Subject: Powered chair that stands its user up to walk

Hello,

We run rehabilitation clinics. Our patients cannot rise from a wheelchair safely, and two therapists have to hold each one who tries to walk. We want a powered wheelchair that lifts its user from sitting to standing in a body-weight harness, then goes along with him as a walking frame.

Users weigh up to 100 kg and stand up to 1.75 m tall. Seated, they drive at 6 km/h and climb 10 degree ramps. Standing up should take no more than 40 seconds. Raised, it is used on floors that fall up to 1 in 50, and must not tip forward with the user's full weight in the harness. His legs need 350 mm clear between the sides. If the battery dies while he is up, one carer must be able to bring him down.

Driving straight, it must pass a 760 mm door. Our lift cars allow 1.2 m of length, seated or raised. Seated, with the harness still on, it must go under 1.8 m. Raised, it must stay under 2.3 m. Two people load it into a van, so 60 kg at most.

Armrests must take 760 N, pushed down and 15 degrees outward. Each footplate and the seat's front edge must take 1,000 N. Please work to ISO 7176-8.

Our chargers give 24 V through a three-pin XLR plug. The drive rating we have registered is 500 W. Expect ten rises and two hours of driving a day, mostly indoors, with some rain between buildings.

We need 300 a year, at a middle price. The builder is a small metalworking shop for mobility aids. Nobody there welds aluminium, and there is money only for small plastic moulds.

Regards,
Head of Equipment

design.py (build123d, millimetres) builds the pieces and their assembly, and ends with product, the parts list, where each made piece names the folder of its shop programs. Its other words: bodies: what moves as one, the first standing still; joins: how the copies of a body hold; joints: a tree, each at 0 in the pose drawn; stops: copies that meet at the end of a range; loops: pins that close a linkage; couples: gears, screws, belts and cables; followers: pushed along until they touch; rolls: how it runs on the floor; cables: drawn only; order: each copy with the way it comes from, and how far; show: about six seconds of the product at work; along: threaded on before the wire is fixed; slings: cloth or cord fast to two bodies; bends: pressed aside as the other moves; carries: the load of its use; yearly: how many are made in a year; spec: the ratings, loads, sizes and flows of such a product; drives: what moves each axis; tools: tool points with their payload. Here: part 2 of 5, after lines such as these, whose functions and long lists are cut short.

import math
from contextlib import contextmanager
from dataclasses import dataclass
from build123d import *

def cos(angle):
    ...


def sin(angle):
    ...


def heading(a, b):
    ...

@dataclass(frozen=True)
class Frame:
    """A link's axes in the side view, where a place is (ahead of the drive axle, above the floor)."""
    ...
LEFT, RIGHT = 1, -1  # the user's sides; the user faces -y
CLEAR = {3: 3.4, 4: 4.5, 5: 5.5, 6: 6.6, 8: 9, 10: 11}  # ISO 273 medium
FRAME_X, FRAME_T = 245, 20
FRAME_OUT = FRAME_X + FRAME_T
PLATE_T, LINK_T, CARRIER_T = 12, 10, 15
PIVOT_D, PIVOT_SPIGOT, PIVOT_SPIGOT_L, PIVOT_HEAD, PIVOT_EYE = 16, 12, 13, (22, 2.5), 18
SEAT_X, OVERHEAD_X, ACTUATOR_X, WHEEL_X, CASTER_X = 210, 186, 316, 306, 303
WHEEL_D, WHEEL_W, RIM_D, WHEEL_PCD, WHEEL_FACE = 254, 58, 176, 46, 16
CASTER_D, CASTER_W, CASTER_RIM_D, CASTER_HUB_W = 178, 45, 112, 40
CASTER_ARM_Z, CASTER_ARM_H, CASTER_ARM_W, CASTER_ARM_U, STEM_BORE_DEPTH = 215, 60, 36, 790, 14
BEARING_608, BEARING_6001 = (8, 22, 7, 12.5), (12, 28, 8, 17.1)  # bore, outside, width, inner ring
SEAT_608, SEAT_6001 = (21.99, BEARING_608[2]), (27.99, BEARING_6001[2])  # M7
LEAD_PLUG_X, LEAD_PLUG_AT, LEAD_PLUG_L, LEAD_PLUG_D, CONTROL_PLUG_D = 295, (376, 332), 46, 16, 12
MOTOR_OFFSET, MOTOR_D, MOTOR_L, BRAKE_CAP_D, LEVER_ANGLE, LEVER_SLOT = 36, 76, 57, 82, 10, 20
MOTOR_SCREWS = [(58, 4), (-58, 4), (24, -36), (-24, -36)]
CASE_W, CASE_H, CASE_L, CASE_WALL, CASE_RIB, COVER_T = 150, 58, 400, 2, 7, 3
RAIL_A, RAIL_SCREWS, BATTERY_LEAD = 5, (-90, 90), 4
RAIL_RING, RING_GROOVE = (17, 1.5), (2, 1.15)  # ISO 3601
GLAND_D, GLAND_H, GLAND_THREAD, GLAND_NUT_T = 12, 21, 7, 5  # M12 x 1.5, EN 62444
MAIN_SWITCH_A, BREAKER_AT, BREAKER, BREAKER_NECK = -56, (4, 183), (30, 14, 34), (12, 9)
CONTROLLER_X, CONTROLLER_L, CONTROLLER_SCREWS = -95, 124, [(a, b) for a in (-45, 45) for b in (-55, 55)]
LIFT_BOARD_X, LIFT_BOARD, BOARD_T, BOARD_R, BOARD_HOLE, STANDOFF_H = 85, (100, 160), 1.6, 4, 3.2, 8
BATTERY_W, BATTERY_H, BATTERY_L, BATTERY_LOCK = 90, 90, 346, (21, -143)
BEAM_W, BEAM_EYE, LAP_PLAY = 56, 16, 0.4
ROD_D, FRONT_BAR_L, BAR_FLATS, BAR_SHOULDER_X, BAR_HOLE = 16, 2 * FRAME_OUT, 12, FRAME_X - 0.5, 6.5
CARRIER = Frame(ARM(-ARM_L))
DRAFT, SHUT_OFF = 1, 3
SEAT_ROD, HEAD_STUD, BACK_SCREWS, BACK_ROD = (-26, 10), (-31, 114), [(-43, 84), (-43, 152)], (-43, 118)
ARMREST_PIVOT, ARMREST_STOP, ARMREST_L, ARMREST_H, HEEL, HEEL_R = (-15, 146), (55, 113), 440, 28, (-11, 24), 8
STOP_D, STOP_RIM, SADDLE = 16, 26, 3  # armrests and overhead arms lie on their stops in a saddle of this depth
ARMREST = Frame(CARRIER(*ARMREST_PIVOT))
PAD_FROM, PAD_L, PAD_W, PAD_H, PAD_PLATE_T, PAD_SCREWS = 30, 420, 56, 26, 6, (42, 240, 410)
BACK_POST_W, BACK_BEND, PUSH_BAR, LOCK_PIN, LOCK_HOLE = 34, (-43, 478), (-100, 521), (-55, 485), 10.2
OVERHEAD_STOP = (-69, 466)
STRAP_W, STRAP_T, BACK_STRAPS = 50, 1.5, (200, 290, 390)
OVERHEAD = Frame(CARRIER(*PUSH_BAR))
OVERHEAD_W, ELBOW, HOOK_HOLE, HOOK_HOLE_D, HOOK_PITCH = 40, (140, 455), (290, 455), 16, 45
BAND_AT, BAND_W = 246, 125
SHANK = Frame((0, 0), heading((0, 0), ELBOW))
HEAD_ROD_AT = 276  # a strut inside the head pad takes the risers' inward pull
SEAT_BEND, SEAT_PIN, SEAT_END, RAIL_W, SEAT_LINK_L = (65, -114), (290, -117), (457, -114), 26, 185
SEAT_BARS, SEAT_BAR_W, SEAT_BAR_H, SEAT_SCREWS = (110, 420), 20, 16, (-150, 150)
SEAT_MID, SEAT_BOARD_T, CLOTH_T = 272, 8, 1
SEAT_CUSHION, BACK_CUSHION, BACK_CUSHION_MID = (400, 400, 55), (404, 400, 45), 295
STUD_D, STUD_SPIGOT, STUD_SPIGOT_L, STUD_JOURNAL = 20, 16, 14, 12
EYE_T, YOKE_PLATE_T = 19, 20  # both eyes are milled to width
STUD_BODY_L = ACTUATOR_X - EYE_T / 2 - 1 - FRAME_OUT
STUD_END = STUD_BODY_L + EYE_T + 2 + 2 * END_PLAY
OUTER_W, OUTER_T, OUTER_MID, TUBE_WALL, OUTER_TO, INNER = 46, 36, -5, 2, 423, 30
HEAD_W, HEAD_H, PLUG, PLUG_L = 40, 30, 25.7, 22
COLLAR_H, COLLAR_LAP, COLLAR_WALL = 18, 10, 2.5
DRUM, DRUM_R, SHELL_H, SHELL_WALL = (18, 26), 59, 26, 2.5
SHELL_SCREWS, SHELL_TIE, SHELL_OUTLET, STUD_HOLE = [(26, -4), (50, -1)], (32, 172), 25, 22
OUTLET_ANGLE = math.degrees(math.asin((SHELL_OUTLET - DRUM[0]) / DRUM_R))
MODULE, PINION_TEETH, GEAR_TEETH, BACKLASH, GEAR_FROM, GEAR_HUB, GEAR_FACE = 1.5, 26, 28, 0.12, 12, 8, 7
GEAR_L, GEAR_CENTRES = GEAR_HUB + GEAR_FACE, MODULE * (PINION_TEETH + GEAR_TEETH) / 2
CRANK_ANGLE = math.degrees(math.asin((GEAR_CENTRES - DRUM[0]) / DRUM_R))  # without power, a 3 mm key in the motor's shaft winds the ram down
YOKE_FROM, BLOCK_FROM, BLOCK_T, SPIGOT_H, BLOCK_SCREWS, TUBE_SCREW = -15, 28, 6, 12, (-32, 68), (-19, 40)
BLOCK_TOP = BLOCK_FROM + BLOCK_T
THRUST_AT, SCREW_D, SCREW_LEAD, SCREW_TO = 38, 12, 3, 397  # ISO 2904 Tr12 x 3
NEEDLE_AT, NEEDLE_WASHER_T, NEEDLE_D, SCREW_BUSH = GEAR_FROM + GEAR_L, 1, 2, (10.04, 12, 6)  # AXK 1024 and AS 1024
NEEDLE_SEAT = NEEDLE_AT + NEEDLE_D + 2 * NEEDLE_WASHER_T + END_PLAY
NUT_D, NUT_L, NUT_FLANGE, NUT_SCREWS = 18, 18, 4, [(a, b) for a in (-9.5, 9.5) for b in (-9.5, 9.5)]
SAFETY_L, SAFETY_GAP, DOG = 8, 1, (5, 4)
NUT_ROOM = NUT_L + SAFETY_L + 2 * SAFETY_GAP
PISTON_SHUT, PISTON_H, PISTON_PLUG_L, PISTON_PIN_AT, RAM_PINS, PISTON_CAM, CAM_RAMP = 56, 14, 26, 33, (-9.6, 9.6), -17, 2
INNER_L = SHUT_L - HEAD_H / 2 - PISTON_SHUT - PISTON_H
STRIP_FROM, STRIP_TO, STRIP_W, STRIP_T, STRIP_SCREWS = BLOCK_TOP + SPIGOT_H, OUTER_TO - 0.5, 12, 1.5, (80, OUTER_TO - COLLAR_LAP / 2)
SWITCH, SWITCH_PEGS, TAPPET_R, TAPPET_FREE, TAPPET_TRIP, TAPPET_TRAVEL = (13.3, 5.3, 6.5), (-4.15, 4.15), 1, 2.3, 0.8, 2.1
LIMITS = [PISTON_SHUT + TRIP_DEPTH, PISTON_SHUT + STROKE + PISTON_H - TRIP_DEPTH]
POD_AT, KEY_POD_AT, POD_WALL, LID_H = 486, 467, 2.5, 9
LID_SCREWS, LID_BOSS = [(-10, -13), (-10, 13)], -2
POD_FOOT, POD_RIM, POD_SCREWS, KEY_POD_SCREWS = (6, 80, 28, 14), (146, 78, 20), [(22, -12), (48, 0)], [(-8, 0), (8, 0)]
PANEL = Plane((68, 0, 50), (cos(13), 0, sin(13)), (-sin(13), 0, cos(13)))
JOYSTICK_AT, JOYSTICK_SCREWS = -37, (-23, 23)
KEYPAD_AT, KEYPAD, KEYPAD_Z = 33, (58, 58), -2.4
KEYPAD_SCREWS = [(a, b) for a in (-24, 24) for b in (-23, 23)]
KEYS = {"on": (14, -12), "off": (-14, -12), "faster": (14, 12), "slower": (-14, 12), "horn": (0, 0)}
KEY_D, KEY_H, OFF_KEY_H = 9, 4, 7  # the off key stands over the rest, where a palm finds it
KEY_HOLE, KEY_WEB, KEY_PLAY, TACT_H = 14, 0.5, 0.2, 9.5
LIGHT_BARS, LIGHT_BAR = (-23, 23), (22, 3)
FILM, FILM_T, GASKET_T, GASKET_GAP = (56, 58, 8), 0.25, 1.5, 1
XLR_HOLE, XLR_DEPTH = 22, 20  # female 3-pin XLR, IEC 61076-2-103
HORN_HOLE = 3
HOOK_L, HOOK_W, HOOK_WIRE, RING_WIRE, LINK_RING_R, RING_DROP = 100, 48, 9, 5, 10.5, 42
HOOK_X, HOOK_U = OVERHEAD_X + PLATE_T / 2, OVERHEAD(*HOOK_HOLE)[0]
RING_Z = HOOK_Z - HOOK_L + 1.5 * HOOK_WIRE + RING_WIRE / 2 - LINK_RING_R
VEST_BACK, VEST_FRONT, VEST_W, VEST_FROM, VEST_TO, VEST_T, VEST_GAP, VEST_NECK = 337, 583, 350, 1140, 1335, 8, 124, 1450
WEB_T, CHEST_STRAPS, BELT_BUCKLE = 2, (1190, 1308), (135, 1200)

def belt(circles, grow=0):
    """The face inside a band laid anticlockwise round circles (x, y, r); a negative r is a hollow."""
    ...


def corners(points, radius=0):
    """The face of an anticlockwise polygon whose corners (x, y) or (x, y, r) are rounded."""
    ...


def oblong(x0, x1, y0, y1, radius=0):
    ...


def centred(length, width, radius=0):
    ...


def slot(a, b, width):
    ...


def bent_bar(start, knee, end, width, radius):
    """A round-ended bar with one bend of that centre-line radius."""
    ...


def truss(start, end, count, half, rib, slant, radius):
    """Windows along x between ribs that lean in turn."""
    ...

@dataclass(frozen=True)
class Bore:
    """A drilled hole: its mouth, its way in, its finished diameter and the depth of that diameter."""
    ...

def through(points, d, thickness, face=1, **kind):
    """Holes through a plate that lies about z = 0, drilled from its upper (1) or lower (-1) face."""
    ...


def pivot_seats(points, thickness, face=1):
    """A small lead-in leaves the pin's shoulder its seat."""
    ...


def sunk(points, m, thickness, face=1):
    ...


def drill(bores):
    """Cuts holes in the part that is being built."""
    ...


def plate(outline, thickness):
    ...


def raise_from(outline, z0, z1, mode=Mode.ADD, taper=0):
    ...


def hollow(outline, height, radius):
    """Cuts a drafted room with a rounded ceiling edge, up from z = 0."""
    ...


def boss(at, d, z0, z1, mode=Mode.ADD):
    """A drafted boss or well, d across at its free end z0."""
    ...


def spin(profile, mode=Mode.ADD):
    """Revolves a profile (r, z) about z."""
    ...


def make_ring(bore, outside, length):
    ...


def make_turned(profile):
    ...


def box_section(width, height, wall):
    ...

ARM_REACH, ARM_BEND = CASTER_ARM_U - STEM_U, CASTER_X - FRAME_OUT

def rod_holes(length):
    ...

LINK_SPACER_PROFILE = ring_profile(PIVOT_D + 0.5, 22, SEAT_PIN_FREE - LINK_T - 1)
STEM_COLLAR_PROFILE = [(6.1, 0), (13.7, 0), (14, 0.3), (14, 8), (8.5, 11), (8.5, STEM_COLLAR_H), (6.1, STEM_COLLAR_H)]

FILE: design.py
def make_link_spacer():
    return make_turned(LINK_SPACER_PROFILE)


def make_stem_collar():
    return make_turned(STEM_COLLAR_PROFILE)


def seat_rail_outline():
    with BuildSketch() as outline:
        add(bent_bar((0, 0), SEAT_BEND, SEAT_END, RAIL_W, 40))
        Circle(17)
        add(belt([(SEAT_PIN[0] - 40, SEAT_END[1], 10), (*SEAT_PIN, 15), (SEAT_PIN[0] + 40, SEAT_END[1], 10), (SEAT_PIN[0], SEAT_END[1], 12)]))
        add([slot((a, SEAT_END[1]), (b, SEAT_END[1]), 9) for a, b in ((135, 190), (210, 262), (330, 395))], mode=Mode.SUBTRACT)
    return outline.sketch


def seat_rail_holes():
    return [*through([(0, 0)], 18, PLATE_T, reamed=True), *pivot_seats([SEAT_PIN], PLATE_T),
            *through([(a, SEAT_END[1]) for a in SEAT_BARS], CLEAR[8], PLATE_T)]


def make_seat_rail():
    with BuildPart() as rail:
        plate(seat_rail_outline(), PLATE_T)
        drill(seat_rail_holes())
    return rail.part


def seat_bar_holes():
    return [*rod_holes(2 * SEAT_X), *[Bore((0, SEAT_BAR_H / 2, z), (0, -1, 0), 6, SEAT_BAR_H, tapped=True) for z in SEAT_SCREWS]]


def make_seat_bar():
    with BuildPart() as bar:
        Box(SEAT_BAR_W, SEAT_BAR_H, 2 * SEAT_X)
        drill(seat_bar_holes())
    return bar.part


def seat_board_outline():
    return centred(*SEAT_CUSHION[:2], 30)


def seat_board_holes():
    return sunk([(a - SEAT_MID, y) for a in SEAT_BARS for y in SEAT_SCREWS], 6, SEAT_BOARD_T)


def make_seat_board():
    with BuildPart() as board:
        plate(seat_board_outline(), SEAT_BOARD_T)
        drill(seat_board_holes())
    return board.part


def make_cushion(size, inset=CLOTH_T):
    length, width, height = size
    with BuildPart() as cushion:
        raise_from(centred(length - 2 * inset, width - 2 * inset, 30 - inset), 0, height - inset, taper=3)
        fillet(cushion.edges().group_by(Axis.Z)[-1], 18 - inset)
    return cushion.part


def make_cushion_cover(size):
    with BuildPart() as cover:
        add(make_cushion(size, 0))
        add(make_cushion(size), mode=Mode.SUBTRACT)
    return cover.part


BACK_STRAP = (2 * (SEAT_X + CARRIER_T), BACK_POST_W, STRAP_W)
HEAD_BAND = (2 * (OVERHEAD_X + PLATE_T + 4.4), OVERHEAD_W, BAND_W)  # over the heads of the strut's screws
STRAP_LAP, TOUCH_T = 200, 2


def lap_angle(size):
    """The ends lie one over the other, so each leaves its upright a little askew."""
    return math.degrees(math.atan((STRAP_T + TOUCH_T) / size[0]))


def make_band(size):
    """Webbing drawn tight round two uprights; its ends lap at the back, where a touch fastener shuts them."""
    span, depth, width = size
    lap = Frame((0, depth / 2 + STRAP_T / 2), lap_angle(size))

    def flank(t):
        a, b, r, apart = span / 2 + t, depth / 2 + t, STRAP_T + t, (STRAP_T + TOUCH_T) / 2
        return [lap(STRAP_LAP / 2, t - STRAP_T / 2 + apart), (-a, b, r), (-a, -b, r), (a, -b, r), (a, b, r), lap(-STRAP_LAP / 2, t - STRAP_T / 2 - apart)]

    with BuildPart() as band:
        plate(corners(flank(STRAP_T) + flank(0)[::-1]), width)
    return band.part


def head_pad_section():
    with BuildSketch() as section:
        RectangleRounded(OVERHEAD_W, BAND_W + 8, 12)
        with Locations((0, HEAD_ROD_AT - BAND_AT)):
            Circle(ROD_D / 2, mode=Mode.SUBTRACT)
    return section.sketch


def make_head_pad():
    with BuildPart() as pad:
        extrude(Plane.YZ * head_pad_section(), OVERHEAD_X, both=True)
    return pad.part


def armrest_outline():
    """Deepest over its stop, where no hole weakens it."""
    half, rest = ARMREST_H / 2, ARMREST.local(*CARRIER(*ARMREST_STOP))
    belly = (half - rest[1] - STOP_D / 2 + SADDLE) / 2
    with BuildSketch() as outline:
        add(belt([(0, 0, half + 2), (rest[0], half - belly, belly), (ARMREST_L - half, 0, half), (16, half + 12, -12), (*HEEL, HEEL_R)]))
        for a, b, drop in ((rest[0] + 30, PAD_SCREWS[1], 4), (*PAD_SCREWS[1:], 1)):
            with Locations((0, -drop)):
                add(truss(a + 14, b - 14, 3, half - 7, 10, 5, 3), mode=Mode.SUBTRACT)
        with Locations(rest):
            Circle(STOP_D / 2, mode=Mode.SUBTRACT)
    return outline.sketch


def armrest_holes():
    return [*through([(0, 0)], PIVOT_EYE, LINK_T, reamed=True), *[Bore((a, ARMREST_H / 2, 0), (0, -1, 0), 4, 9.5, tapped=True, blind=True) for a in PAD_SCREWS]]


def make_armrest_bar():
    with BuildPart() as bar:
        plate(armrest_outline(), LINK_T)
        drill(armrest_holes())
    return bar.part


CONTROL_SCREWS = [(KEY_POD_AT + a, b) for a, b in KEY_POD_SCREWS]
POD_LEAD, POD_LEAD_HOLE, KEY_LEAD_HOLE = (22, 12), 8, 5
CLIP_SCREW, CLIP_REACH, CLIP_R = (412, 21), 8, 3.5  # the clip that grips the hand control's lead


def pad_plate_outline(side):
    """The right plate runs on under the hand control."""
    with BuildSketch() as outline:
        add(oblong(PAD_FROM + 2, POD_AT + 61 if side == RIGHT else PAD_FROM + PAD_L - 2, 2 - PAD_W / 2, PAD_W / 2 - 2, 18))
        if side == RIGHT:
            with Locations((POD_AT + POD_LEAD[0], POD_LEAD[1])):
                Circle(POD_LEAD_HOLE / 2, mode=Mode.SUBTRACT)
    return outline.sketch


def pad_plate_holes(side):
    pod = through([(POD_AT + a, b) for a, b in POD_SCREWS], 4, PAD_PLATE_T, tapped=True) + through(CONTROL_SCREWS, 4, PAD_PLATE_T)
    pod += through([CLIP_SCREW], 3, PAD_PLATE_T, tapped=True) + through([(KEY_POD_AT, POD_LEAD[1])], KEY_LEAD_HOLE, PAD_PLATE_T)
    return sunk([(a, 0) for a in PAD_SCREWS], 4, PAD_PLATE_T) + pod * (side == RIGHT)


def make_pad_plate(side):
    with BuildPart() as sheet:
        plate(pad_plate_outline(side), PAD_PLATE_T)
        drill(pad_plate_holes(side))
    return sheet.part


def make_armrest_pad():
    with BuildPart() as pad:
        raise_from(centred(PAD_L, PAD_W, 20), 0, PAD_H, taper=3)
        fillet(pad.edges().group_by(Axis.Z)[-1], 13)
    return pad.part


def back_post_outline():
    with BuildSketch() as outline:
        add(bent_bar(BACK_SCREWS[0], BACK_BEND, PUSH_BAR, BACK_POST_W, 40))
        add(belt([(*PUSH_BAR, 15), (*OVERHEAD_STOP, 17), (BACK_BEND[0], 436, 15), (*LOCK_PIN, 10)]))
        add([slot((BACK_BEND[0], z), (BACK_BEND[0], z + 44), 12) for z in range(190, 400, 68)], mode=Mode.SUBTRACT)
    return outline.sketch


def back_post_holes():
    return [*through(BACK_SCREWS, 10, CARRIER_T, tapped=True), *through([BACK_ROD], CLEAR[8], CARRIER_T), *through([PUSH_BAR], ROD_D, CARRIER_T, reamed=True),
            *through([LOCK_PIN], LOCK_HOLE, CARRIER_T), *through([OVERHEAD_STOP], STUD_SPIGOT, CARRIER_T, reamed=True)]


def make_back_post():
    with BuildPart() as post:
        plate(back_post_outline(), CARRIER_T)
        drill(back_post_holes())
    return post.part


OVERHEAD_TAIL, OVERHEAD_REST = (OVERHEAD.local(*CARRIER(*at)) for at in (LOCK_PIN, OVERHEAD_STOP))


def overhead_outline():
    """The user's weight closes the tail's heel on its stop; the pin only keeps the arm from folding back."""
    heel = Frame(OVERHEAD_REST, heading((0, 0), OVERHEAD_REST))(-1, STOP_D / 2 + 10 - SADDLE)
    with BuildSketch() as outline:
        add(bent_bar((0, 0), ELBOW, HOOK_HOLE, OVERHEAD_W, 30))
        add(belt([(0, 0, OVERHEAD_W / 2 + 2), (*heel, 10), (*OVERHEAD_TAIL, 14)]))
        fillet(outline.vertices().sort_by_distance((22, 8))[0], 15)
        add([slot(SHANK(a), SHANK(a + 50), 12) for a in range(70, 400, 76) if not a < HEAD_ROD_AT < a + 60], mode=Mode.SUBTRACT)
        with Locations(*[(HOOK_HOLE[0] - k * HOOK_PITCH, HOOK_HOLE[1]) for k in range(3)]):
            Circle(HOOK_HOLE_D / 2, mode=Mode.SUBTRACT)
        with Locations(OVERHEAD_REST):
            Circle(STOP_D / 2, mode=Mode.SUBTRACT)
    return outline.sketch


def overhead_holes():
    return [*through([(0, 0)], 18, PLATE_T, reamed=True), *through([OVERHEAD_TAIL], CLEAR[10], PLATE_T), *through([SHANK(HEAD_ROD_AT)], CLEAR[8], PLATE_T)]


def make_overhead_arm():
    with BuildPart() as arm:
        plate(overhead_outline(), PLATE_T)
        drill(overhead_holes())
    return arm.part


# ---------------------------------------------------------------- actuator

_spigot, _journal = STUD_SPIGOT / 2 - 0.015, STUD_JOURNAL / 2 - 0.02
STUD_PROFILE = [(0, -STUD_SPIGOT_L), (_spigot - 0.6, -STUD_SPIGOT_L), (_spigot, 0.6 - STUD_SPIGOT_L), (_spigot, 0), (STUD_D / 2, 0), (STUD_D / 2, STUD_BODY_L),
                (_journal, STUD_BODY_L), (_journal, STUD_END - 0.6), (_journal - 0.6, STUD_END), (0, STUD_END)]
STUD_HOLES = [Bore((0, 0, STUD_END), (0, 0, -1), 6, 13, tapped=True, blind=True), Bore((0, 0, -STUD_SPIGOT_L), (0, 0, 1), 8, 19, tapped=True, blind=True)]


def make_stud():
    with BuildPart() as stud:
        spin(STUD_PROFILE)
        drill(STUD_HOLES)
    return stud.part


_collar, _end = SEAT_X - OVERHEAD_X - PLATE_T - 1, SEAT_X - OVERHEAD_X + 1
OVERHEAD_STOP_PROFILE = [*STUD_PROFILE[:4], (STOP_RIM / 2, 0), (STOP_RIM / 2, _collar - 1), (STOP_RIM / 2 - 1, _collar), (STOP_D / 2, _collar), (STOP_D / 2, _end - 0.6),
                         (STOP_D / 2 - 0.6, _end), (0, _end)]


def make_overhead_stop():
    with BuildPart() as peg:
        spin(OVERHEAD_STOP_PROFILE)
        drill(STUD_HOLES[1:])
    return peg.part


def gear_tip(teeth):
    return MODULE * (teeth + 2) / 2


def yoke_outline():
    with BuildSketch() as outline:
        with Locations(DRUM):
            Circle(DRUM_R - SHELL_WALL - 1)
        add(oblong(-60, 90, YOKE_FROM, BLOCK_FROM), mode=Mode.INTERSECT)
        add(oblong(-gear_tip(GEAR_TEETH) - 1, GEAR_CENTRES + gear_tip(PINION_TEETH) + 1, GEAR_FROM - 1, 50, 7), mode=Mode.SUBTRACT)
    return outline.sketch


def yoke_holes():
    return [*through([(0, 0)], 14, EYE_T, reamed=True), *through(SHELL_SCREWS, 4, EYE_T, tapped=True),
            *[Bore((v, BLOCK_FROM, 0), (0, -1, 0), 4, 7.5, tapped=True, blind=True) for v in BLOCK_SCREWS],
            Bore((GEAR_CENTRES, YOKE_FROM, 0), (0, 1, 0), 6, GEAR_FROM - YOKE_FROM)]


def make_actuator_yoke():
    with BuildPart() as yoke:
        plate(yoke_outline(), EYE_T)
        drill(yoke_holes())
    return yoke.part


LIFT_MOTOR_SCREWS = [Frame((0, 0), 45 + 90 * k)(16) for k in range(4)]
BORE_W, BORE_T = OUTER_W - 2 * TUBE_WALL, OUTER_T - 2 * TUBE_WALL
MOTOR_PILOT, THRUST_SEAT, BLOCK_BORE = (25.1, 2.8), 25, 14


def block_plan():
    return corners([(-37, -20), (57, -20), (61, -8), (73, -6), (73, 6), (61, 8), (57, 20), (-37, 20)], 5.5)


def spigot_plan():
    return Pos(OUTER_MID, 0) * centred(BORE_W - 0.3, BORE_T - 0.3, 2)


def block_side_holes():
    return [Bore((TUBE_SCREW[0], e * BORE_T / 2, TUBE_SCREW[1] - BLOCK_FROM), (0, -e, 0), 4, 8, tapped=True, blind=True) for e in (1, -1)]


def make_gear_block():
    top = BLOCK_T + SPIGOT_H
    up = lambda x, y, d, depth, **kind: Bore((x, y, 0), (0, 0, 1), d, depth, **kind)
    with BuildPart() as block:
        raise_from(block_plan(), 0, BLOCK_T)
        raise_from(spigot_plan(), BLOCK_T, top)
        drill([up(0, 0, SCREW_BUSH[1], top), up(GEAR_CENTRES, 0, BLOCK_BORE, BLOCK_T), *[up(v, 0, CLEAR[4], BLOCK_T) for v in BLOCK_SCREWS]])
        drill([up(0, 0, THRUST_SEAT, NEEDLE_SEAT - BLOCK_FROM), Bore((0, 0, top), (0, 0, -1), THRUST_SEAT, BLOCK_FROM + top - THRUST_AT), Bore((GEAR_CENTRES, 0, BLOCK_T), (0, 0, -1), *MOTOR_PILOT)])
        drill([up(GEAR_CENTRES + x, y, CLEAR[4], BLOCK_T, sink=2.24 * 4) for x, y in LIFT_MOTOR_SCREWS])
        drill(block_side_holes())
    return block.part


GEAR_SET_SCREW = Bore((0, 11, GEAR_HUB / 2), (0, -1, 0), 4, 8, tapped=True)
GEAR_PIN_HOLE = Bore(GEAR_SET_SCREW.at, GEAR_SET_SCREW.along, 3, 22)


def gear_profile(teeth):
    tip = gear_tip(teeth)
    return [(4, 0), (10.5, 0), (11, 0.5), (11, GEAR_HUB - 1), (12, GEAR_HUB), (tip, GEAR_HUB), (tip, GEAR_L), (4, GEAR_L)]


def gear_outline(teeth):
    pitch = MODULE * teeth / 2
    base, root = pitch * cos(20), pitch - 1.25 * MODULE
    involute = lambda r: math.degrees(math.tan(math.acos(base / r)) - math.acos(base / r))
    half = lambda r: 90 / teeth - math.degrees(BACKLASH / 2 / pitch) + involute(pitch) - involute(max(r, base))
    point = lambda r, angle: Vector(r * cos(angle), r * sin(angle))
    edges = []
    for k in range(teeth):
        mid, step = 360 * k / teeth, 360 / teeth
        rise, fall = ([point(r, mid + e * half(r)) for r in (root, base, pitch, gear_tip(teeth))] for e in (-1, 1))
        edges += [Edge.make_line(*rise[:2]), Edge.make_three_point_arc(*rise[1:]), Edge.make_line(rise[3], fall[3]),
                  Edge.make_three_point_arc(*fall[:0:-1]), Edge.make_line(fall[1], fall[0]), Edge.make_line(fall[0], point(root, mid + step - half(root)))]
    return Face(Wire(edges))


def make_gear(teeth, hole):
    with BuildPart() as gear:
        spin(gear_profile(teeth))
        raise_from(gear_outline(teeth), -1, GEAR_L + 1, Mode.INTERSECT)
        drill([hole])
    return gear.part


def outer_tube_holes():
    return [Bore((TUBE_SCREW[0], OUTER_T / 2, TUBE_SCREW[1]), (0, -1, 0), CLEAR[4], OUTER_T), Bore((TUBE_SCREW[0], OUTER_T / 2, 51), (0, -1, 0), 6, TUBE_WALL),
            *[Bore((OUTER_MID - OUTER_W / 2, 0, w), (1, 0, 0), CLEAR[3], TUBE_WALL) for w in STRIP_SCREWS]]


def make_outer_tube():
    with BuildPart() as tube:
        raise_from(Pos(OUTER_MID, 0) * box_section(OUTER_W, OUTER_T, TUBE_WALL), BLOCK_TOP, OUTER_TO)
        drill(outer_tube_holes())
    return tube.part


def inner_tube_holes():
    return [Bore((x, INNER / 2, z), (0, -1, 0), 3, INNER) for x in RAM_PINS for z in (PISTON_PIN_AT - PISTON_H, INNER_L - PLUG_L / 2)]


def make_inner_tube():
    with BuildPart() as tube:
        raise_from(box_section(INNER, INNER, TUBE_WALL), 0, INNER_L)
        drill(inner_tube_holes())
    return tube.part


def piston_plan():
    """It slides in the outer tube; its notch passes the limit switches and presses their tappets."""
    back, front, half = OUTER_MID - BORE_W / 2 + 0.2, OUTER_MID + BORE_W / 2 - 0.2, BORE_T / 2 - 0.2
    return corners([(back, -half), (front, -half), (front, half), (back, half), (back, 9), (PISTON_CAM, 9, 5.5), (PISTON_CAM, -9, 5.5), (back, -9)], 2)


def plug_plan():
    return centred(PLUG, PLUG, 2)


PISTON_PIN_HOLES = [Bore((x, PLUG / 2, PISTON_PIN_AT), (0, -1, 0), 3, PLUG) for x in RAM_PINS]
RAMP_D = 9
RAMP_AT = (PISTON_CAM + CAM_RAMP - RAMP_D / 2, 0)
PISTON_THREADS = [Bore((*p, 0), (0, 0, 1), 4, 13.5, tapped=True, blind=True) for p in NUT_SCREWS]


def make_nut_guide():
    with BuildPart() as guide:
        raise_from(piston_plan(), 0, PISTON_H)
        raise_from(plug_plan(), PISTON_H, PISTON_H + PISTON_PLUG_L)
        drill([Bore((0, 0, 0), (0, 0, 1), SCREW_D + 1, PISTON_H + PISTON_PLUG_L), *PISTON_PIN_HOLES, *PISTON_THREADS])
        drill([Bore((0, 0, 0), (0, 0, 1), NUT_D + 0.1, NUT_ROOM)])
        with Locations(Pos(*RAMP_AT, 0), Pos(*RAMP_AT, PISTON_H) * Rot(180, 0, 0)):
            Cone(RAMP_D / 2, 0, RAMP_D / 2, align=(Align.CENTER, Align.CENTER, Align.MIN), mode=Mode.SUBTRACT)
    return guide.part


HEAD_RECESS = 22
HEAD_PIN_HOLES = [Bore((x, -(HEAD_H + PLUG_L) / 2, PLUG / 2), (0, 0, -1), 3, PLUG) for x in RAM_PINS]


def head_plan():
    return centred(HEAD_W, OUTER_T, 4)


def make_actuator_head():
    with BuildPart() as head:
        extrude(Plane.XZ * head_plan(), HEAD_H / 2, both=True)
        extrude(Plane.XZ * plug_plan(), HEAD_H / 2 + PLUG_L)
        drill([*through([(0, 0)], 14, OUTER_T, reamed=True), *HEAD_PIN_HOLES])
        drill([Bore((0, 0, e * OUTER_T / 2), (0, 0, -e), HEAD_RECESS, (OUTER_T - EYE_T) / 2) for e in (1, -1)])
    return head.part


def make_tube_collar():
    with BuildPart() as collar:
        raise_from(Pos(OUTER_MID, 0) * centred(OUTER_W + 2 * COLLAR_WALL, OUTER_T + 2 * COLLAR_WALL, 4), -COLLAR_LAP, COLLAR_H - COLLAR_LAP)
        chamfer(collar.edges().group_by(Axis.Z)[-1], 1.5)
        raise_from(Pos(OUTER_MID + 0.2, 0) * centred(OUTER_W + 0.4, OUTER_T + 0.4, 2), -COLLAR_LAP, 0, Mode.SUBTRACT)
        raise_from(centred(INNER + 0.7, INNER + 0.7, 2), 0, COLLAR_H, Mode.SUBTRACT)
        drill([Bore((OUTER_MID - OUTER_W / 2 - COLLAR_WALL, 0, -COLLAR_LAP / 2), (1, 0, 0), CLEAR[3], COLLAR_WALL)])
    return collar.part


def shell_plan(grow=0):
    """The drum, the motor pod along the tube's front, and the strap round the tube."""
    return belt([(*DRUM, DRUM_R), (56, 160, 12), (18, 194, 6), (-27, 194, 6), (-27, 184, 6), (-4, 160, -18), (2, 97, -12)], grow)


def tube_way():
    return oblong(OUTER_MID - OUTER_W / 2 - 1.3, OUTER_MID + OUTER_W / 2 + 1.3, BLOCK_TOP, 210)


WELL_FLOOR, TIE_FLOOR, TUBE_WAY_H = EYE_T / 2 + SHELL_WALL, SHELL_WALL, OUTER_T / 2 + 0.3


def shell_wells(half):
    return [(p, WELL_FLOOR) for p in SHELL_SCREWS] + [(SHELL_TIE, TIE_FLOOR if half == 1 else WELL_FLOOR)]


def shell_notches():
    """Half of the cable's outlet, and half of the hole for the hand key."""
    outlet = Plane.XZ.offset(DRUM_R - DRUM[1] - 6) * Pos(SHELL_OUTLET, 0) * corners([(-4, -1), (4, -1), (3.8, 3.5, 3), (-3.8, 3.5, 3)])
    return [outlet, outlet.rotate(Axis((*DRUM, 0), (0, 0, 1)), CRANK_ANGLE - OUTLET_ANGLE)]


def make_drive_shell(half):
    """Half 1 has the deep well for the screw that ties both halves, half -1 its boss."""
    with BuildPart() as shell:
        raise_from(shell_plan(), 0, SHELL_H, taper=DRAFT)
        fillet(shell.edges().group_by(Axis.Z)[-1], 4)
        hollow(shell_plan(-SHELL_WALL), SHELL_H - SHELL_WALL, 1.5)
        raise_from(tube_way(), 0, TUBE_WAY_H, Mode.SUBTRACT, SHUT_OFF)
        for at, floor in shell_wells(half):
            boss(at, 12.4, floor - SHELL_WALL, SHELL_H - SHELL_WALL)
            boss(at, 8.4, floor, SHELL_H, Mode.SUBTRACT)
            drill([Bore((*at, floor), (0, 0, -1), CLEAR[4], SHELL_WALL)])
        drill([Bore((0, 0, SHELL_H), (0, 0, -1), STUD_HOLE, SHELL_WALL)])
        for notch in shell_notches():
            extrude(notch, 10, mode=Mode.SUBTRACT)
        if half == -1:
            boss(SHELL_TIE, 7, 0, WELL_FLOOR)
            boss(SHELL_TIE, 2.4, WELL_FLOOR, 0, Mode.SUBTRACT)
            mirror(about=Plane.XY, mode=Mode.REPLACE)
    return shell.part


# ---------------------------------------------------------------- hand control

POD_SOLE = Plane(PANEL.location.inverse())  # shell and lid are drawn about their parting plane
_nose, _toe = Vector(POD_RIM[0] / 2, 0, 0), POD_SOLE.from_local_coords((POD_FOOT[1], 0, 0))
CHIN = Plane(_toe + (_nose - _toe) * 0.22, (0, 1, 0), Vector(0, 1, 0).cross(_nose - _toe))
POD_HOLES = [Bore(tuple(CHIN.origin), tuple(-CHIN.z_dir), XLR_HOLE, POD_WALL + 1),
             Bore(tuple(_toe + (_nose - _toe) * 0.8), tuple(-CHIN.z_dir), HORN_HOLE, POD_WALL + 1),
             *[Bore(tuple(POD_SOLE.from_local_coords(p)), tuple(POD_SOLE.z_dir), d, POD_WALL) for p, d in [*[(p, CLEAR[4]) for p in POD_SCREWS], (POD_LEAD, POD_LEAD_HOLE)]]]


def rim_plan(inset=0):
    return centred(POD_RIM[0] - 2 * inset, POD_RIM[1] - 2 * inset, POD_RIM[2] - inset)


def pod_body(inset=0):
    heel, toe, half, radius = POD_FOOT
    with BuildPart() as body:
        loft([POD_SOLE * oblong(heel + inset, toe - inset, inset - half, half - inset, radius - inset), rim_plan(inset)], ruled=True)
        if inset:
            split(bisect_by=POD_SOLE.offset(min(inset, POD_WALL)))
    return body.part


def make_control_shell(drilled=True):
    with BuildPart() as shell:
        add(pod_body())
        add(pod_body(3), mode=Mode.SUBTRACT)
        for at in LID_SCREWS:
            boss(at, 10.4, LID_BOSS, -60)
            boss(at, 6.4, LID_BOSS - POD_WALL, -60, Mode.SUBTRACT)
            drill([Bore((*at, LID_BOSS), (0, 0, -1), 3.2, POD_WALL)])
        split(bisect_by=POD_SOLE)
        fillet(shell.faces().filter_by(POD_SOLE).sort_by(Axis(POD_SOLE.origin, POD_SOLE.z_dir))[0].outer_wire().edges(), 3)
        if drilled:
            drill(POD_HOLES)
    return shell.part


def make_control_lid():
    under = LID_H - POD_WALL
    low = (Align.CENTER, Align.CENTER, Align.MIN)
    bosses = [*[((KEYPAD_AT + a, b), KEYPAD_Z + BOARD_T) for a, b in KEYPAD_SCREWS], *[((JOYSTICK_AT, b), 1) for b in JOYSTICK_SCREWS], *[(p, LID_BOSS) for p in LID_SCREWS]]
    with BuildPart() as lid:
        raise_from(rim_plan(), GASKET_GAP, LID_H, taper=DRAFT)
        fillet(lid.edges().group_by(Axis.Z)[-1], 5)
        with Locations((JOYSTICK_AT, 0, LID_H)):
            Cone(29, 17, 6, align=low)
        hollow(rim_plan(3), under, 2)
        with Locations((JOYSTICK_AT, 0, under)):
            Cone(24.5, 15, 6.6, align=low, mode=Mode.SUBTRACT)
        for e in (1, -1):
            raise_from(Pos(0, e * (POD_RIM[1] / 2 - 5.4)) * centred(80, 1.8), under, -2, taper=DRAFT)
        for at, z in bosses:
            boss(at, 6, z, LID_H + 1.3 if at[0] == JOYSTICK_AT else under)
            boss(at, 2, z + 8.4, z, Mode.SUBTRACT)
        drill([Bore((JOYSTICK_AT, 0, under), (0, 0, 1), 30, 10), *[Bore((KEYPAD_AT + a, b, under), (0, 0, 1), KEY_HOLE, POD_WALL) for a, b in KEYS.values()]])
        for b in LIGHT_BARS:
            raise_from(Pos(KEYPAD_AT, b) * centred(*LIGHT_BAR, 1), under, LID_H, Mode.SUBTRACT)
        raise_from(Pos(KEYPAD_AT, 0) * film_outline(0.3), LID_H - FILM_T, LID_H, Mode.SUBTRACT)
    return lid.part


def film_outline(grow=0):
    return centred(FILM[0] + 2 * grow, FILM[1] + 2 * grow, FILM[2] + grow)


def film_blank():
    with BuildSketch() as blank:
        add(film_outline())
        with Locations(*KEYS.values()):
            Circle(KEY_HOLE / 2, mode=Mode.SUBTRACT)
    return blank.sketch


def make_keypad_film():
    """It seals the light bars."""
    with BuildPart() as film:
        plate(film_blank(), FILM_T)
    return film.part


KEY_LIP, KEY_SQUEEZE = 1.2, 0.2  # each lip is drawn before the lid squeezes it
KEY_STEM = KEYPAD_Z + BOARD_T + TACT_H + KEY_PLAY - LID_H


def make_key_boot(height):
    """Its groove grips the lid, whose face lies at z = 0. The button rolls on a thin web: under 3 N with its switch."""
    neck, lip, bore, r = KEY_HOLE / 2 + 0.1, KEY_HOLE / 2 + KEY_LIP, KEY_HOLE / 2 - 1, KEY_D / 2
    low, high = KEY_SQUEEZE - POD_WALL, -KEY_SQUEEZE
    groove = [(lip - 0.8, -POD_WALL - 1), (lip - 0.4, -POD_WALL - 0.4), (lip - 0.4, low), (neck, low), (neck, high), (lip, high), (lip, 1, 0.5)]
    web = [(bore + KEY_WEB / 2, 1), (r, 1 + KEY_WEB)]
    under = [(0, KEY_STEM), (2, KEY_STEM), (2.5, 1), (r - KEY_WEB / 2, 1), (bore, 1 - KEY_WEB), (bore, -POD_WALL - 1)]
    return make_turned([*under, *groove, *web, (r - 0.2, height, 1.2), (0, height)])


def gasket_outline():
    with BuildSketch() as outline:
        add(rim_plan(0.2))
        add(rim_plan(3.6), mode=Mode.SUBTRACT)
    return outline.sketch

def make_lid_gasket():  # closed-cell foam, drawn before the lid squeezes it
    with BuildPart() as gasket:
        plate(gasket_outline(), GASKET_T)
    return gasket.part


KEY_POD, KEY_WELL = (28, 52, 28), (18, 6)  # the buttons lie 2 below the rim, out of a resting hand's way
BUTTON_Z, BUTTON_DEPTH = KEY_POD[2] - KEY_WELL[1], 16


def make_key_pod():
    length, width, height = KEY_POD
    with BuildPart() as pod:
        raise_from(centred(length, width, 9), 0, height)
        fillet(pod.edges().group_by(Axis.Z)[-1], 4)
        for e in (1, -1):
            raise_from(Pos(0, e * 13.75) * centred(length - 2 * POD_WALL, 19.5, 6.5), 0, BUTTON_Z - POD_WALL, Mode.SUBTRACT)
            drill([Bore((0, e * POD_LEAD[1], height), (0, 0, -1), *KEY_WELL)])
        raise_from(centred(7, 12), 0, 7, Mode.SUBTRACT)
        drill([*[Bore((0, e * POD_LEAD[1], BUTTON_Z), (0, 0, -1), 12, POD_WALL) for e in (1, -1)], *[Bore((*p, 0), (0, 0, 1), 2.8, 14) for p in KEY_POD_SCREWS]])
    return pod.part


def switch_strip_outline():  # its holes place the switches by their pegs
    with BuildSketch() as outline:
        add(oblong(STRIP_FROM, STRIP_TO, -STRIP_W / 2, STRIP_W / 2, 2))
        with Locations(*[(w + peg, 0) for w in LIMITS for peg in SWITCH_PEGS]):
            Circle(1.3, mode=Mode.SUBTRACT)
    return outline.sketch


def switch_strip_holes():
    return through([(w, 0) for w in STRIP_SCREWS], 3, STRIP_T, tapped=True)


def make_switch_strip():
    with BuildPart() as strip:
        plate(switch_strip_outline(), STRIP_T)
        drill(switch_strip_holes())
    return strip.part


# ---------------------------------------------------------------- bought units

GEARCASE_L = WHEEL_X + WHEEL_FACE - FRAME_OUT - 10
WHEEL_SCREWS = [Frame((0, 0), 90 + 72 * k)(WHEEL_PCD / 2) for k in range(5)]


def make_drive_motor():
    """The gearcase stands outboard of its mounting face at z = 0; the motor passes inboard through the plate."""
    with BuildPart() as motor:
        spin([(0, 0), (76, 0), (76, 16, 3), (60, 18), (58, GEARCASE_L, 5), (10, GEARCASE_L), (10, 17), (0, 17)])
        with Locations((0, MOTOR_OFFSET, -MOTOR_L / 2)):
            Cylinder(MOTOR_D / 2, MOTOR_L)
        drill([Bore((*p, 0), (0, 0, 1), 6, 13) for p in MOTOR_SCREWS])
    return motor.part


def make_drive_flange():
    face = GEARCASE_L + 10
    with BuildPart() as flange:
        spin([(0, 17.1), (9.97, 17.1), (9.97, GEARCASE_L + 0.5), (32, GEARCASE_L + 0.5), (32, face), (14.95, face), (14.95, face + 9, 3), (0, face + 11)])
        drill([Bore((*p, face), (0, 0, -1), 6, 9.5) for p in WHEEL_SCREWS])
    return flange.part


def make_brake():
    """Wear plate, friction disc, armature and coil, from the motor's end."""
    with BuildPart() as brake:
        spin([(0, 0), (37, 0), (37, 3), (28, 3), (28, 8.5), (37, 8.5), (37, 12.5), (30, 12.5), (30, 13), (37, 13), (37, 38), (9, 38), (9, 20), (0, 20)])
        with PolarLocations(33, 3):
            Cylinder(3, 14, align=(Align.CENTER, Align.CENTER, Align.MIN))
    return brake.part


def make_brake_cap():
    return make_turned([(37, 0), (BRAKE_CAP_D / 2, 0), (BRAKE_CAP_D / 2, 48, 8), (0, 48), (0, 46), (39, 46, 6), (39, 3), (37, 3)])


def make_release_lever():
    with BuildPart() as lever:
        extrude(Plane.XZ * corners([(41, 22), (62, 26, 2), (76, 22, 3), (76, 38, 3), (62, 34, 2), (41, 38)]), 4, both=True)
    return lever.part


def spoke_windows(inner, outer, spoke, radius):
    with BuildSketch() as windows:
        Circle(outer)
        Circle(inner, mode=Mode.SUBTRACT)
        with PolarLocations(outer / 2, 5, 90):
            Rectangle(outer + 2, spoke, mode=Mode.SUBTRACT)
        fillet(windows.vertices(), radius)
    return windows.sketch


def make_drive_rim():
    r, half = RIM_D / 2, 26
    with BuildPart() as rim:
        spin([(r - 3, -half), (r, -half), (r, half), (r - 8, half), (34, half - 2), (15, half - 2), (15, WHEEL_FACE), (34, WHEEL_FACE), (r - 3, WHEEL_FACE + 3)])
        raise_from(spoke_windows(33, r - 9, 26, 4), 0, half, Mode.SUBTRACT)
        with BuildSketch():
            with PolarLocations(58, 5, 90):
                SlotOverall(42, 12)
        extrude(amount=half, mode=Mode.SUBTRACT)
        drill([Bore((*p, half), (0, 0, -1), CLEAR[6], 12) for p in WHEEL_SCREWS])
    return rim.part


def make_tyre(diameter, width, rim, shoulder, grooves, blocks=0):
    r, half, seat = diameter / 2, width / 2, rim / 2
    with BuildPart() as tyre:
        spin([(seat, 3 - half), (seat + 8, -half), (r, -half, shoulder), (r, half, shoulder), (seat + 8, half), (seat, half - 3)])
        for z in grooves:
            floor = r - shoulder + math.sqrt(shoulder**2 - max(abs(z) - half + shoulder, 0) ** 2) - 1.5
            spin([(floor, z - 0.8), (r + 1, z - 0.8), (r + 1, z + 0.8), (floor, z + 0.8)], Mode.SUBTRACT)
        for e in (1, -1) if blocks else ():
            with PolarLocations(r - 4, blocks, 90 * e / blocks):
                with Locations((0, 0, e * (half - 9))):
                    Box(7, 3, 24, rotation=(0, -e * 35, 0), mode=Mode.SUBTRACT)
    return tyre.part


def make_drive_tyre():
    return make_tyre(WHEEL_D, WHEEL_W, RIM_D, 22, (-6, 6), 36)


def make_caster_tyre():
    return make_tyre(CASTER_D, CASTER_W, CASTER_RIM_D, 20, (-11, -4, 4, 11))


def make_caster_hub():
    r, half, seat = CASTER_RIM_D / 2, CASTER_HUB_W / 2, CASTER_HUB_W / 2 - BEARING_608[2]
    upper = [(r, half), (r - 4, half), (r - 5, 5), (17, 5), (16, half), (SEAT_608[0] / 2, half), (SEAT_608[0] / 2, seat), (9, seat)]
    with BuildPart() as hub:
        spin(upper + [(x, -z) for x, z in reversed(upper)])
        raise_from(spoke_windows(21, r - 7, 10, 3), -half, half, Mode.SUBTRACT)
    return hub.part


def make_plug(hole, barb, head, dome):
    r, depth = hole / 2, 5
    with BuildPart() as plug:
        spin([(r - 1.2, -depth), (r - 0.3, -depth), (r + barb, -SHELL_WALL - 0.4), (r, -SHELL_WALL), (r, 0), (head / 2, 0), (head / 2, dome, 0.9 * dome), (0, dome),
              (0, dome - 1.2), (r - 1.2, dome - 1.2, 0.5 * dome)])
        with PolarLocations(r, 8):
            Box(4, 3, depth, align=(Align.CENTER, Align.CENTER, Align.MAX), mode=Mode.SUBTRACT)
    return plug.part


def make_reflector():
    """It follows the outside of the caster arm."""
    run, half = ARM_REACH - ARM_BEND, CASTER_ARM_W / 2
    skin = lambda t: corners([(-20, -60), (run + ARM_BEND + half + t, -60), (run + ARM_BEND + half + t, half + t, ARM_BEND + half + t), (-20, half + t)])
    with BuildPart() as reflector:
        plate(skin(1.5), 30)
        raise_from(skin(0), -20, 20, Mode.SUBTRACT)
        extrude(Plane.XZ * slot((22, 0), (68, 0), 24), 30, both=True, mode=Mode.INTERSECT)
    return reflector.part


def make_beam_strap():
    with BuildPart() as strap:
        extrude(Plane.YZ * centred(BEAM_W + 2 * STRAP_T, FRAME_T + 2 * STRAP_T, STRAP_T), 12.5, both=True)
        Box(25, BEAM_W, FRAME_T, mode=Mode.SUBTRACT)
    return strap.part


def make_touch_fastener():  # hook and loop tape as one shut piece
    """It holds about 800 N; a user who leans back with 500 N pulls each strap with 320 N."""
    with BuildPart() as tape:
        Box(STRAP_LAP, TOUCH_T, STRAP_W)
    return tape.part


PLUNGER_L, PLUNGER_PULL = 19, 5


def make_plunger_body():
    with BuildPart() as body:
        with BuildSketch():
            RegularPolygon(5, 6, major_radius=False)
        extrude(amount=-8)
        Cylinder(4, PLUNGER_L, align=(Align.CENTER, Align.CENTER, Align.MIN))
        Cylinder(2.53, 60, mode=Mode.SUBTRACT)
    return body.part


def make_plunger_pin():
    tip = PLUNGER_L + PLUNGER_PULL
    with BuildPart() as pin:
        spin([(0, -19), (4, -19), (4, -8), (2.5, -8), (2.5, tip - 0.5), (2, tip), (0, tip)])
        with Locations((0, 0, -31)):
            Torus(15, 1.1, rotation=(90, 0, 0))
    return pin.part


def make_lock_pin():  # the sprung ball that keeps it in is not drawn
    with BuildPart() as pin:
        spin([(0, -49.5), (3.5, -49.5), (5, -48), (5, 0), (7, 0), (7, 3), (4, 3), (4, 13), (0, 13)])
        with Locations((0, -12, 10)):
            Torus(12, 1)
    return pin.part


def rail_section(play=0):
    return corners([(-12 - play, 0), (12 + play, 0), (12 + play, 10 - play), (19 + play, 10 - play), (19 + play, 30 + play), (-19 - play, 30 + play), (-19 - play, 10 - play), (-12 - play, 10 - play)])


RAIL_END = -155
LOCK_BARREL = [(0, -24), (10, -24), (10, -8), (12, -8), (12, -4), (10, -4), (10, 0), (12, 0), (12, 2, 1), (7, 2), (7, 0.5), (0, 0.5)]


def make_battery_rail():
    with BuildPart() as rail:
        raise_from(rail_section(), RAIL_END, 140)
        add(Plane((0, 0, BATTERY_LEAD), z_dir=(0, -1, 0)) * make_ring(11.6, 13.4, CASE_RIB + 0.5))  # lines the hole for its leads
        add(Plane((0, 0, BATTERY_LEAD), z_dir=(0, 1, 0)) * make_ring(RAIL_RING[0], RAIL_RING[0] + 2 * RING_GROOVE[0], RING_GROOVE[1]), mode=Mode.SUBTRACT)
        drill([Bore((0, 30, z), (0, -1, 0), CLEAR[5], 30) for z in RAIL_SCREWS])
        drill([Bore((0, 30, z), (0, -1, 0), 11, 12) for z in RAIL_SCREWS])
    return rail.part


def make_battery():
    half = BATTERY_L / 2
    with BuildPart() as battery:
        extrude(Plane.YZ * corners([(0, -half), (34, -half, 10), (BATTERY_H, 52 - half, 40), (BATTERY_H, half - 10, 20), (0, half - 10)]), BATTERY_W / 2, both=True)
        fillet([e for e in battery.edges() if abs(e.center().X) > 1 and e.center().Y > 1], 7)
        raise_from(rail_section(0.2), RAIL_END, half, Mode.SUBTRACT)
        add(Plane((BATTERY_W / 2, *BATTERY_LOCK), z_dir=(1, 0, 0)) * make_turned(LOCK_BARREL), mode=Mode.SUBTRACT)
    return battery.part


def make_battery_lock():
    with BuildPart() as lock:
        spin(LOCK_BARREL)
        Box(1.5, 8, 6, mode=Mode.SUBTRACT)
    return lock.part


def make_drive_controller():
    with BuildPart() as controller:
        raise_from(centred(104, CONTROLLER_L, 4), 0, 7)
        raise_from(centred(78, CONTROLLER_L, 4), 7, 30)
        drill([Bore((*p, 0), (0, 0, 1), 4, 7) for p in CONTROLLER_SCREWS])
    return controller.part


def make_panel_part(hole, panel, depth, bezel, button, height):
    """A round part that snaps into a panel whose face lies at z = 0."""
    r = hole / 2
    return make_turned([(0, -depth), (r - 0.05, -depth), (r - 0.05, -panel - 3), (r + 0.4, -panel - 0.1), (r - 0.05, -panel - 0.1), (r - 0.05, 0), (bezel / 2, 0),
                        (bezel / 2, 2, 1), (button / 2, 2), (button / 2, height, 1), (0, height)])


def make_charging_socket():
    """The charger's 19 mm shell enters the ring round the insert."""
    with BuildPart() as socket:
        add(make_panel_part(XLR_HOLE, POD_WALL, XLR_DEPTH, 26, 19.4, -14))
        spin([(0, -14), (7.85, -14), (7.85, 1.5, 0.5), (0, 1.5)])
        drill([Bore((*p, 1.5), (0, 0, -1), 2.5, 12) for p in ((-4, 0), (4, 0), (0, -4))])
    return socket.part


def make_circuit_breaker():
    with BuildPart() as breaker:
        raise_from(centred(*BREAKER[:2], 1.5), -BREAKER[2], 0)
        spin([(0, 0), (BREAKER_NECK[0] / 2, 0), (BREAKER_NECK[0] / 2, BREAKER_NECK[1]), (0, BREAKER_NECK[1])])
    return breaker.part


def make_breaker_boot():
    """The panel nut, with its rubber cap over the reset button."""
    r, length = BREAKER_NECK[0] / 2, BREAKER_NECK[1]
    return make_turned([(r, 0), (9, 0), (9, 3, 0.5), (7.5, 3), (7.5, length + 1, 2), (0, length + 1), (0, length - 0.5), (r, length - 0.5)])


def make_lead_plug(d=LEAD_PLUG_D):  # plug, screw collar and socket as one mated piece
    r, body = d / 2, 0.35 * d
    return make_turned([(0, 0), (r / 2, 0), (body, 10), (body, 22), (r, 23), (r, 33), (body, 34), (body, 40), (r / 2, LEAD_PLUG_L), (0, LEAD_PLUG_L)])


def make_grommet(hole, bore, panel=2, overhang=2.5):
    r, lip = hole / 2, hole / 2 + overhang
    return make_turned([(bore / 2, -panel - 2), (lip, -panel - 2, 1), (lip, -panel), (r, -panel), (r, 0), (lip, 0), (lip, 2, 1), (bore / 2, 2)])


def make_cable_clip(cable_d):
    with BuildPart() as clip:
        with BuildSketch(Plane.YZ):
            add(oblong(-4, CLIP_REACH, 0, 2))
            with Locations((CLIP_REACH, CLIP_R)):
                Circle(CLIP_R)
                Circle(cable_d / 2 + 0.05, mode=Mode.SUBTRACT)
        extrude(amount=4, both=True)
        Cylinder(CLEAR[3] / 2, 2 * CLIP_R, mode=Mode.SUBTRACT)
    return clip.part


def hexagon(across, z0, z1):
    with BuildSketch(Plane.XY.offset(z0), mode=Mode.PRIVATE) as flats:
        RegularPolygon(across / 2, 6, major_radius=False)
    extrude(flats.sketch, z1 - z0)


def make_case_fitting(height):
    """Entry thread, sealing ring, hexagon and dome, as glands and vents have them."""
    r = GLAND_D / 2
    with BuildPart() as fitting:
        spin([(0, -GLAND_THREAD), (r - 0.7, -GLAND_THREAD), (r, 0.7 - GLAND_THREAD), (r, 0), (7.4, 0), (7.4, height, 3), (0, height)])
        hexagon(15, 1, 5)
        drill([Bore((0, 0, -GLAND_THREAD), (0, 0, 1), 7.8, GLAND_THREAD + 5)])
    return fitting.part


def make_gland(cable_d):  # body, seal and dome nut as one piece, tight on its cable
    with BuildPart() as gland:
        add(make_case_fitting(GLAND_H))
        hexagon(15, 6, 13.5)
        Cylinder(cable_d / 2 + 0.05, 2 * GLAND_H, mode=Mode.SUBTRACT)
    return gland.part


def make_gland_nut():
    with BuildPart() as nut:
        hexagon(18, 0, GLAND_NUT_T)
        Cylinder(GLAND_D / 2, 2 * GLAND_NUT_T, mode=Mode.SUBTRACT)
    return nut.part


def make_o_ring(bore, cord):
    with BuildPart() as ring:
        Torus((bore + cord) / 2, cord / 2)
    return ring.part


LIFT_MOTOR_L, LIFT_RPM = 122.5, 310


def make_lift_motor():
    with BuildPart() as motor:
        spin([(0, -LIFT_MOTOR_L), (18, -LIFT_MOTOR_L), (18, -108.5), (20.9, -108.5), (20.9, -41.5), (21, -41.5), (21, 0), (12.5, 0), (12.5, 2.5), (4.02, 2.5), (4.02, -8), (0, -8)])
        drill([Bore((*p, 0), (0, 0, -1), 4, 8) for p in LIFT_MOTOR_SCREWS])
    return motor.part


def make_lift_motor_shaft():
    with BuildPart() as shaft:
        spin([(0, -8), (3.99, -8), (3.99, 21.5), (3.5, 22), (0, 22)])
        raise_from(oblong(-5, 5, -5, -3), 6, 22, Mode.SUBTRACT)
        with BuildSketch(Plane.XY.offset(22)):
            RegularPolygon(1.5, 6, major_radius=False)
        extrude(amount=-3.5, mode=Mode.SUBTRACT)
    return shaft.part


def make_lead_screw():
    """The thread is plain, at its major diameter."""
    collar, r = THRUST_AT + 9, SCREW_D / 2
    with BuildPart() as screw:
        spin([(0, GEAR_FROM), (3.5, GEAR_FROM), (4, GEAR_FROM + 0.5), (4, NEEDLE_AT), (5, NEEDLE_AT), (5, collar), (8.5, collar), (8.5, collar + 3), (r, collar + 3),
              (r, SCREW_TO - 1), (r - 1, SCREW_TO), (0, SCREW_TO)])
        drill([Bore((0, 0, SCREW_TO), (0, 0, -1), 6, 13), Bore((0, 5, GEAR_FROM + GEAR_HUB / 2), (0, -1, 0), GEAR_PIN_HOLE.d, 10)])
    return screw.part


def make_lead_nut():
    with BuildPart() as nut:
        raise_from(centred(28, 28, 4), -NUT_FLANGE, 0)
        Cylinder(NUT_D / 2, NUT_L, align=(Align.CENTER, Align.CENTER, Align.MIN))
        raise_from(centred(NUT_D + 2, DOG[0] + 0.2), NUT_L - DOG[1], NUT_L, Mode.SUBTRACT)
        Cylinder(SCREW_D / 2 + 0.03, 60, mode=Mode.SUBTRACT)
        drill([Bore((*p, 0), (0, 0, -1), CLEAR[4], NUT_FLANGE) for p in NUT_SCREWS])
    return nut.part


def make_safety_nut():
    """Its dogs keep it idling with the bronze nut; if that wears through, the ram sinks onto it."""
    foot = NUT_L + SAFETY_GAP
    with BuildPart() as nut:
        raise_from(centred(NUT_D, NUT_D), foot, foot + SAFETY_L)
        raise_from(centred(NUT_D, DOG[0]), foot - DOG[1], foot)
        add(make_ring(SCREW_D + 0.2, NUT_D - 0.2, NUT_ROOM), mode=Mode.INTERSECT)
    return nut.part


THRUST_BORE = 10  # bore of the shaft washer
THRUST_OD = 24  # outside diameter of the housing washer
THRUST_H = 9  # height
THRUST_HB = 11  # bore of the housing washer, clear of the shaft
THRUST_R = 0.3  # smallest corner radius of the washers
THRUST_BALL = 4.762  # ball diameter
THRUST_N = 10  # balls


def thrust_helper(bore, outside):
    with BuildPart() as washer:
        Cylinder(outside / 2, (THRUST_H - 0.55 * THRUST_BALL) / 2, align=(Align.CENTER, Align.CENTER, Align.MIN))
        Cylinder(bore / 2, THRUST_H, mode=Mode.SUBTRACT)
        fillet(washer.edges().filter_by(GeomType.CIRCLE).group_by(Axis.Z)[0], THRUST_R)
        with Locations((0, 0, THRUST_H / 2 + 0.02 * THRUST_BALL - 0.02)):
            Torus((THRUST_BORE + THRUST_OD) / 4, 0.52 * THRUST_BALL, mode=Mode.SUBTRACT)  # the groove that the balls run in
    return washer.part


def make_thrust_housing_washer():
    return thrust_helper(THRUST_HB, THRUST_OD)


def make_thrust_balls():
    with BuildPart() as balls:
        Cylinder((THRUST_BORE + THRUST_OD) / 4 + 0.58 * THRUST_BALL, 0.35 * THRUST_BALL)  # the cage
        Cylinder((THRUST_BORE + THRUST_OD) / 4 - 0.58 * THRUST_BALL, THRUST_H, mode=Mode.SUBTRACT)
        with PolarLocations((THRUST_BORE + THRUST_OD) / 4, THRUST_N):
            Sphere(THRUST_BALL / 2)
    return Pos(0, 0, THRUST_H / 2) * balls.part


def make_thrust_shaft_washer():
    return Location((0, 0, THRUST_H), (180, 0, 0)) * thrust_helper(THRUST_BORE, THRUST_OD - 0.2)


def make_limit_switch():
    with BuildPart() as switch:
        raise_from(centred(*SWITCH[:2]), 0, SWITCH[2])
        with Locations(*[(peg, 0) for peg in SWITCH_PEGS]):
            Cylinder(1.2, 1.3, align=(Align.CENTER, Align.CENTER, Align.MAX))
        drill([Bore((0, 0, SWITCH[2]), (0, 0, -1), 2 * TAPPET_R + 0.06, 3 + TAPPET_TRAVEL)])
    return switch.part


def make_limit_tappet():
    tip = SWITCH[2] + TAPPET_FREE
    return make_turned([(0, SWITCH[2] - 3), (TAPPET_R, SWITCH[2] - 3), (TAPPET_R, tip, 0.98 * TAPPET_R), (0, tip)])


def make_joystick_base():
    with BuildPart() as base:
        raise_from(centred(32, 32, 4), -24, LID_H - POD_WALL - 0.5)
        raise_from(centred(10, 54, 4), -1, 1)
        with Locations((0, 0, 4)):
            Sphere(13.05, mode=Mode.SUBTRACT)
        drill([Bore((0, b, 1), (0, 0, -1), 3.2, 2) for b in JOYSTICK_SCREWS])
    return base.part


def make_joystick():
    with BuildPart() as stick:
        Sphere(13)
        spin([(0, 6), (10.5, 6), (8, 16), (4.5, 24), (4.5, 28), (11, 36, 5), (7.5, 62, 6), (0, 62)])
    return stick.part


def make_joystick_gaiter():
    """Its groove grips the lid's hole, and its neck the stick."""
    outside = [(16.4, 11), (16.4, 12.1), (15, 13.1), (15, 15), (17, 15), (17, 19), (14, 20), (13.5, 23.5), (10, 24.5), (9.5, 28), (5.7, 29), (5.7, 31.5)]
    return make_turned([*outside, (4.5, 31.5), (4.5, 28.3), (8.6, 27.2), (9.1, 23.7), (12.6, 22.7), (13.1, 19.2), (16, 18.2), (16, 16), (14, 16), (14, 11)])


def make_key():
    with BuildPart() as key:
        raise_from(centred(6, 6), 0, 3.5)
        spin([(0, 3.5), (1.75, 3.5), (1.5, TACT_H), (0, TACT_H)])
    return key.part


def wire_loop(outline, wire):
    path = (Plane.XZ * outline).outer_wire()
    sweep(Plane(path @ 0, z_dir=path % 0) * Face(Wire.make_circle(wire / 2)), path)


HOOK_BOW, HOOK_EYE = (HOOK_W - HOOK_WIRE) / 2, 10.5
GATE_RIVET = (6.5, 0, HOOK_WIRE - HOOK_L + 16)
GATE = corners([(0, GATE_RIVET[2]), (30, GATE_RIVET[2]), (30, -HOOK_BOW - 17), (0, -HOOK_BOW)])


def make_snap_hook(mode=Mode.SUBTRACT):
    """It hangs from the origin, in the middle of the wire at its wide end; the gate is the rest of the loop."""
    with BuildPart() as hook:
        wire_loop(belt([(0, -HOOK_BOW, HOOK_BOW), (0, HOOK_WIRE - HOOK_L + HOOK_EYE, HOOK_EYE)]), HOOK_WIRE)
        extrude(Plane.XZ * GATE, HOOK_WIRE, both=True, mode=mode)
    return hook.part


def make_hook_gate():
    return make_snap_hook(Mode.INTERSECT)


def make_link_ring():
    with BuildPart() as ring:
        Torus(LINK_RING_R, RING_WIRE / 2, rotation=(0, 90, 0))
    return ring.part


def make_strap_ring():
    half = STRAP_W / 2 + 1
    with BuildPart() as ring:
        wire_loop(belt([(0, RING_WIRE - LINK_RING_R - 12, 12), (-half, 5 - RING_DROP, 5), (half, 5 - RING_DROP, 5)]), RING_WIRE)
    return ring.part


BODY_LINE = [(HOOK_U, RING_Z - RING_DROP, RING_WIRE / 2), (VEST_BACK + 100, 1470, 100), (VEST_BACK + 60, 960, 60), (430, 885, 50), (500, 885, 45),
             (VEST_FRONT - 60, 1130, 60), (VEST_FRONT - 60, 1345, 60)]
RISER_LINE = [(45, 820), (128, 1130), (BELT_BUCKLE[0], 1160), (BELT_BUCKLE[0], 1340), (HOOK_X, 1860), (HOOK_X, 1900)]
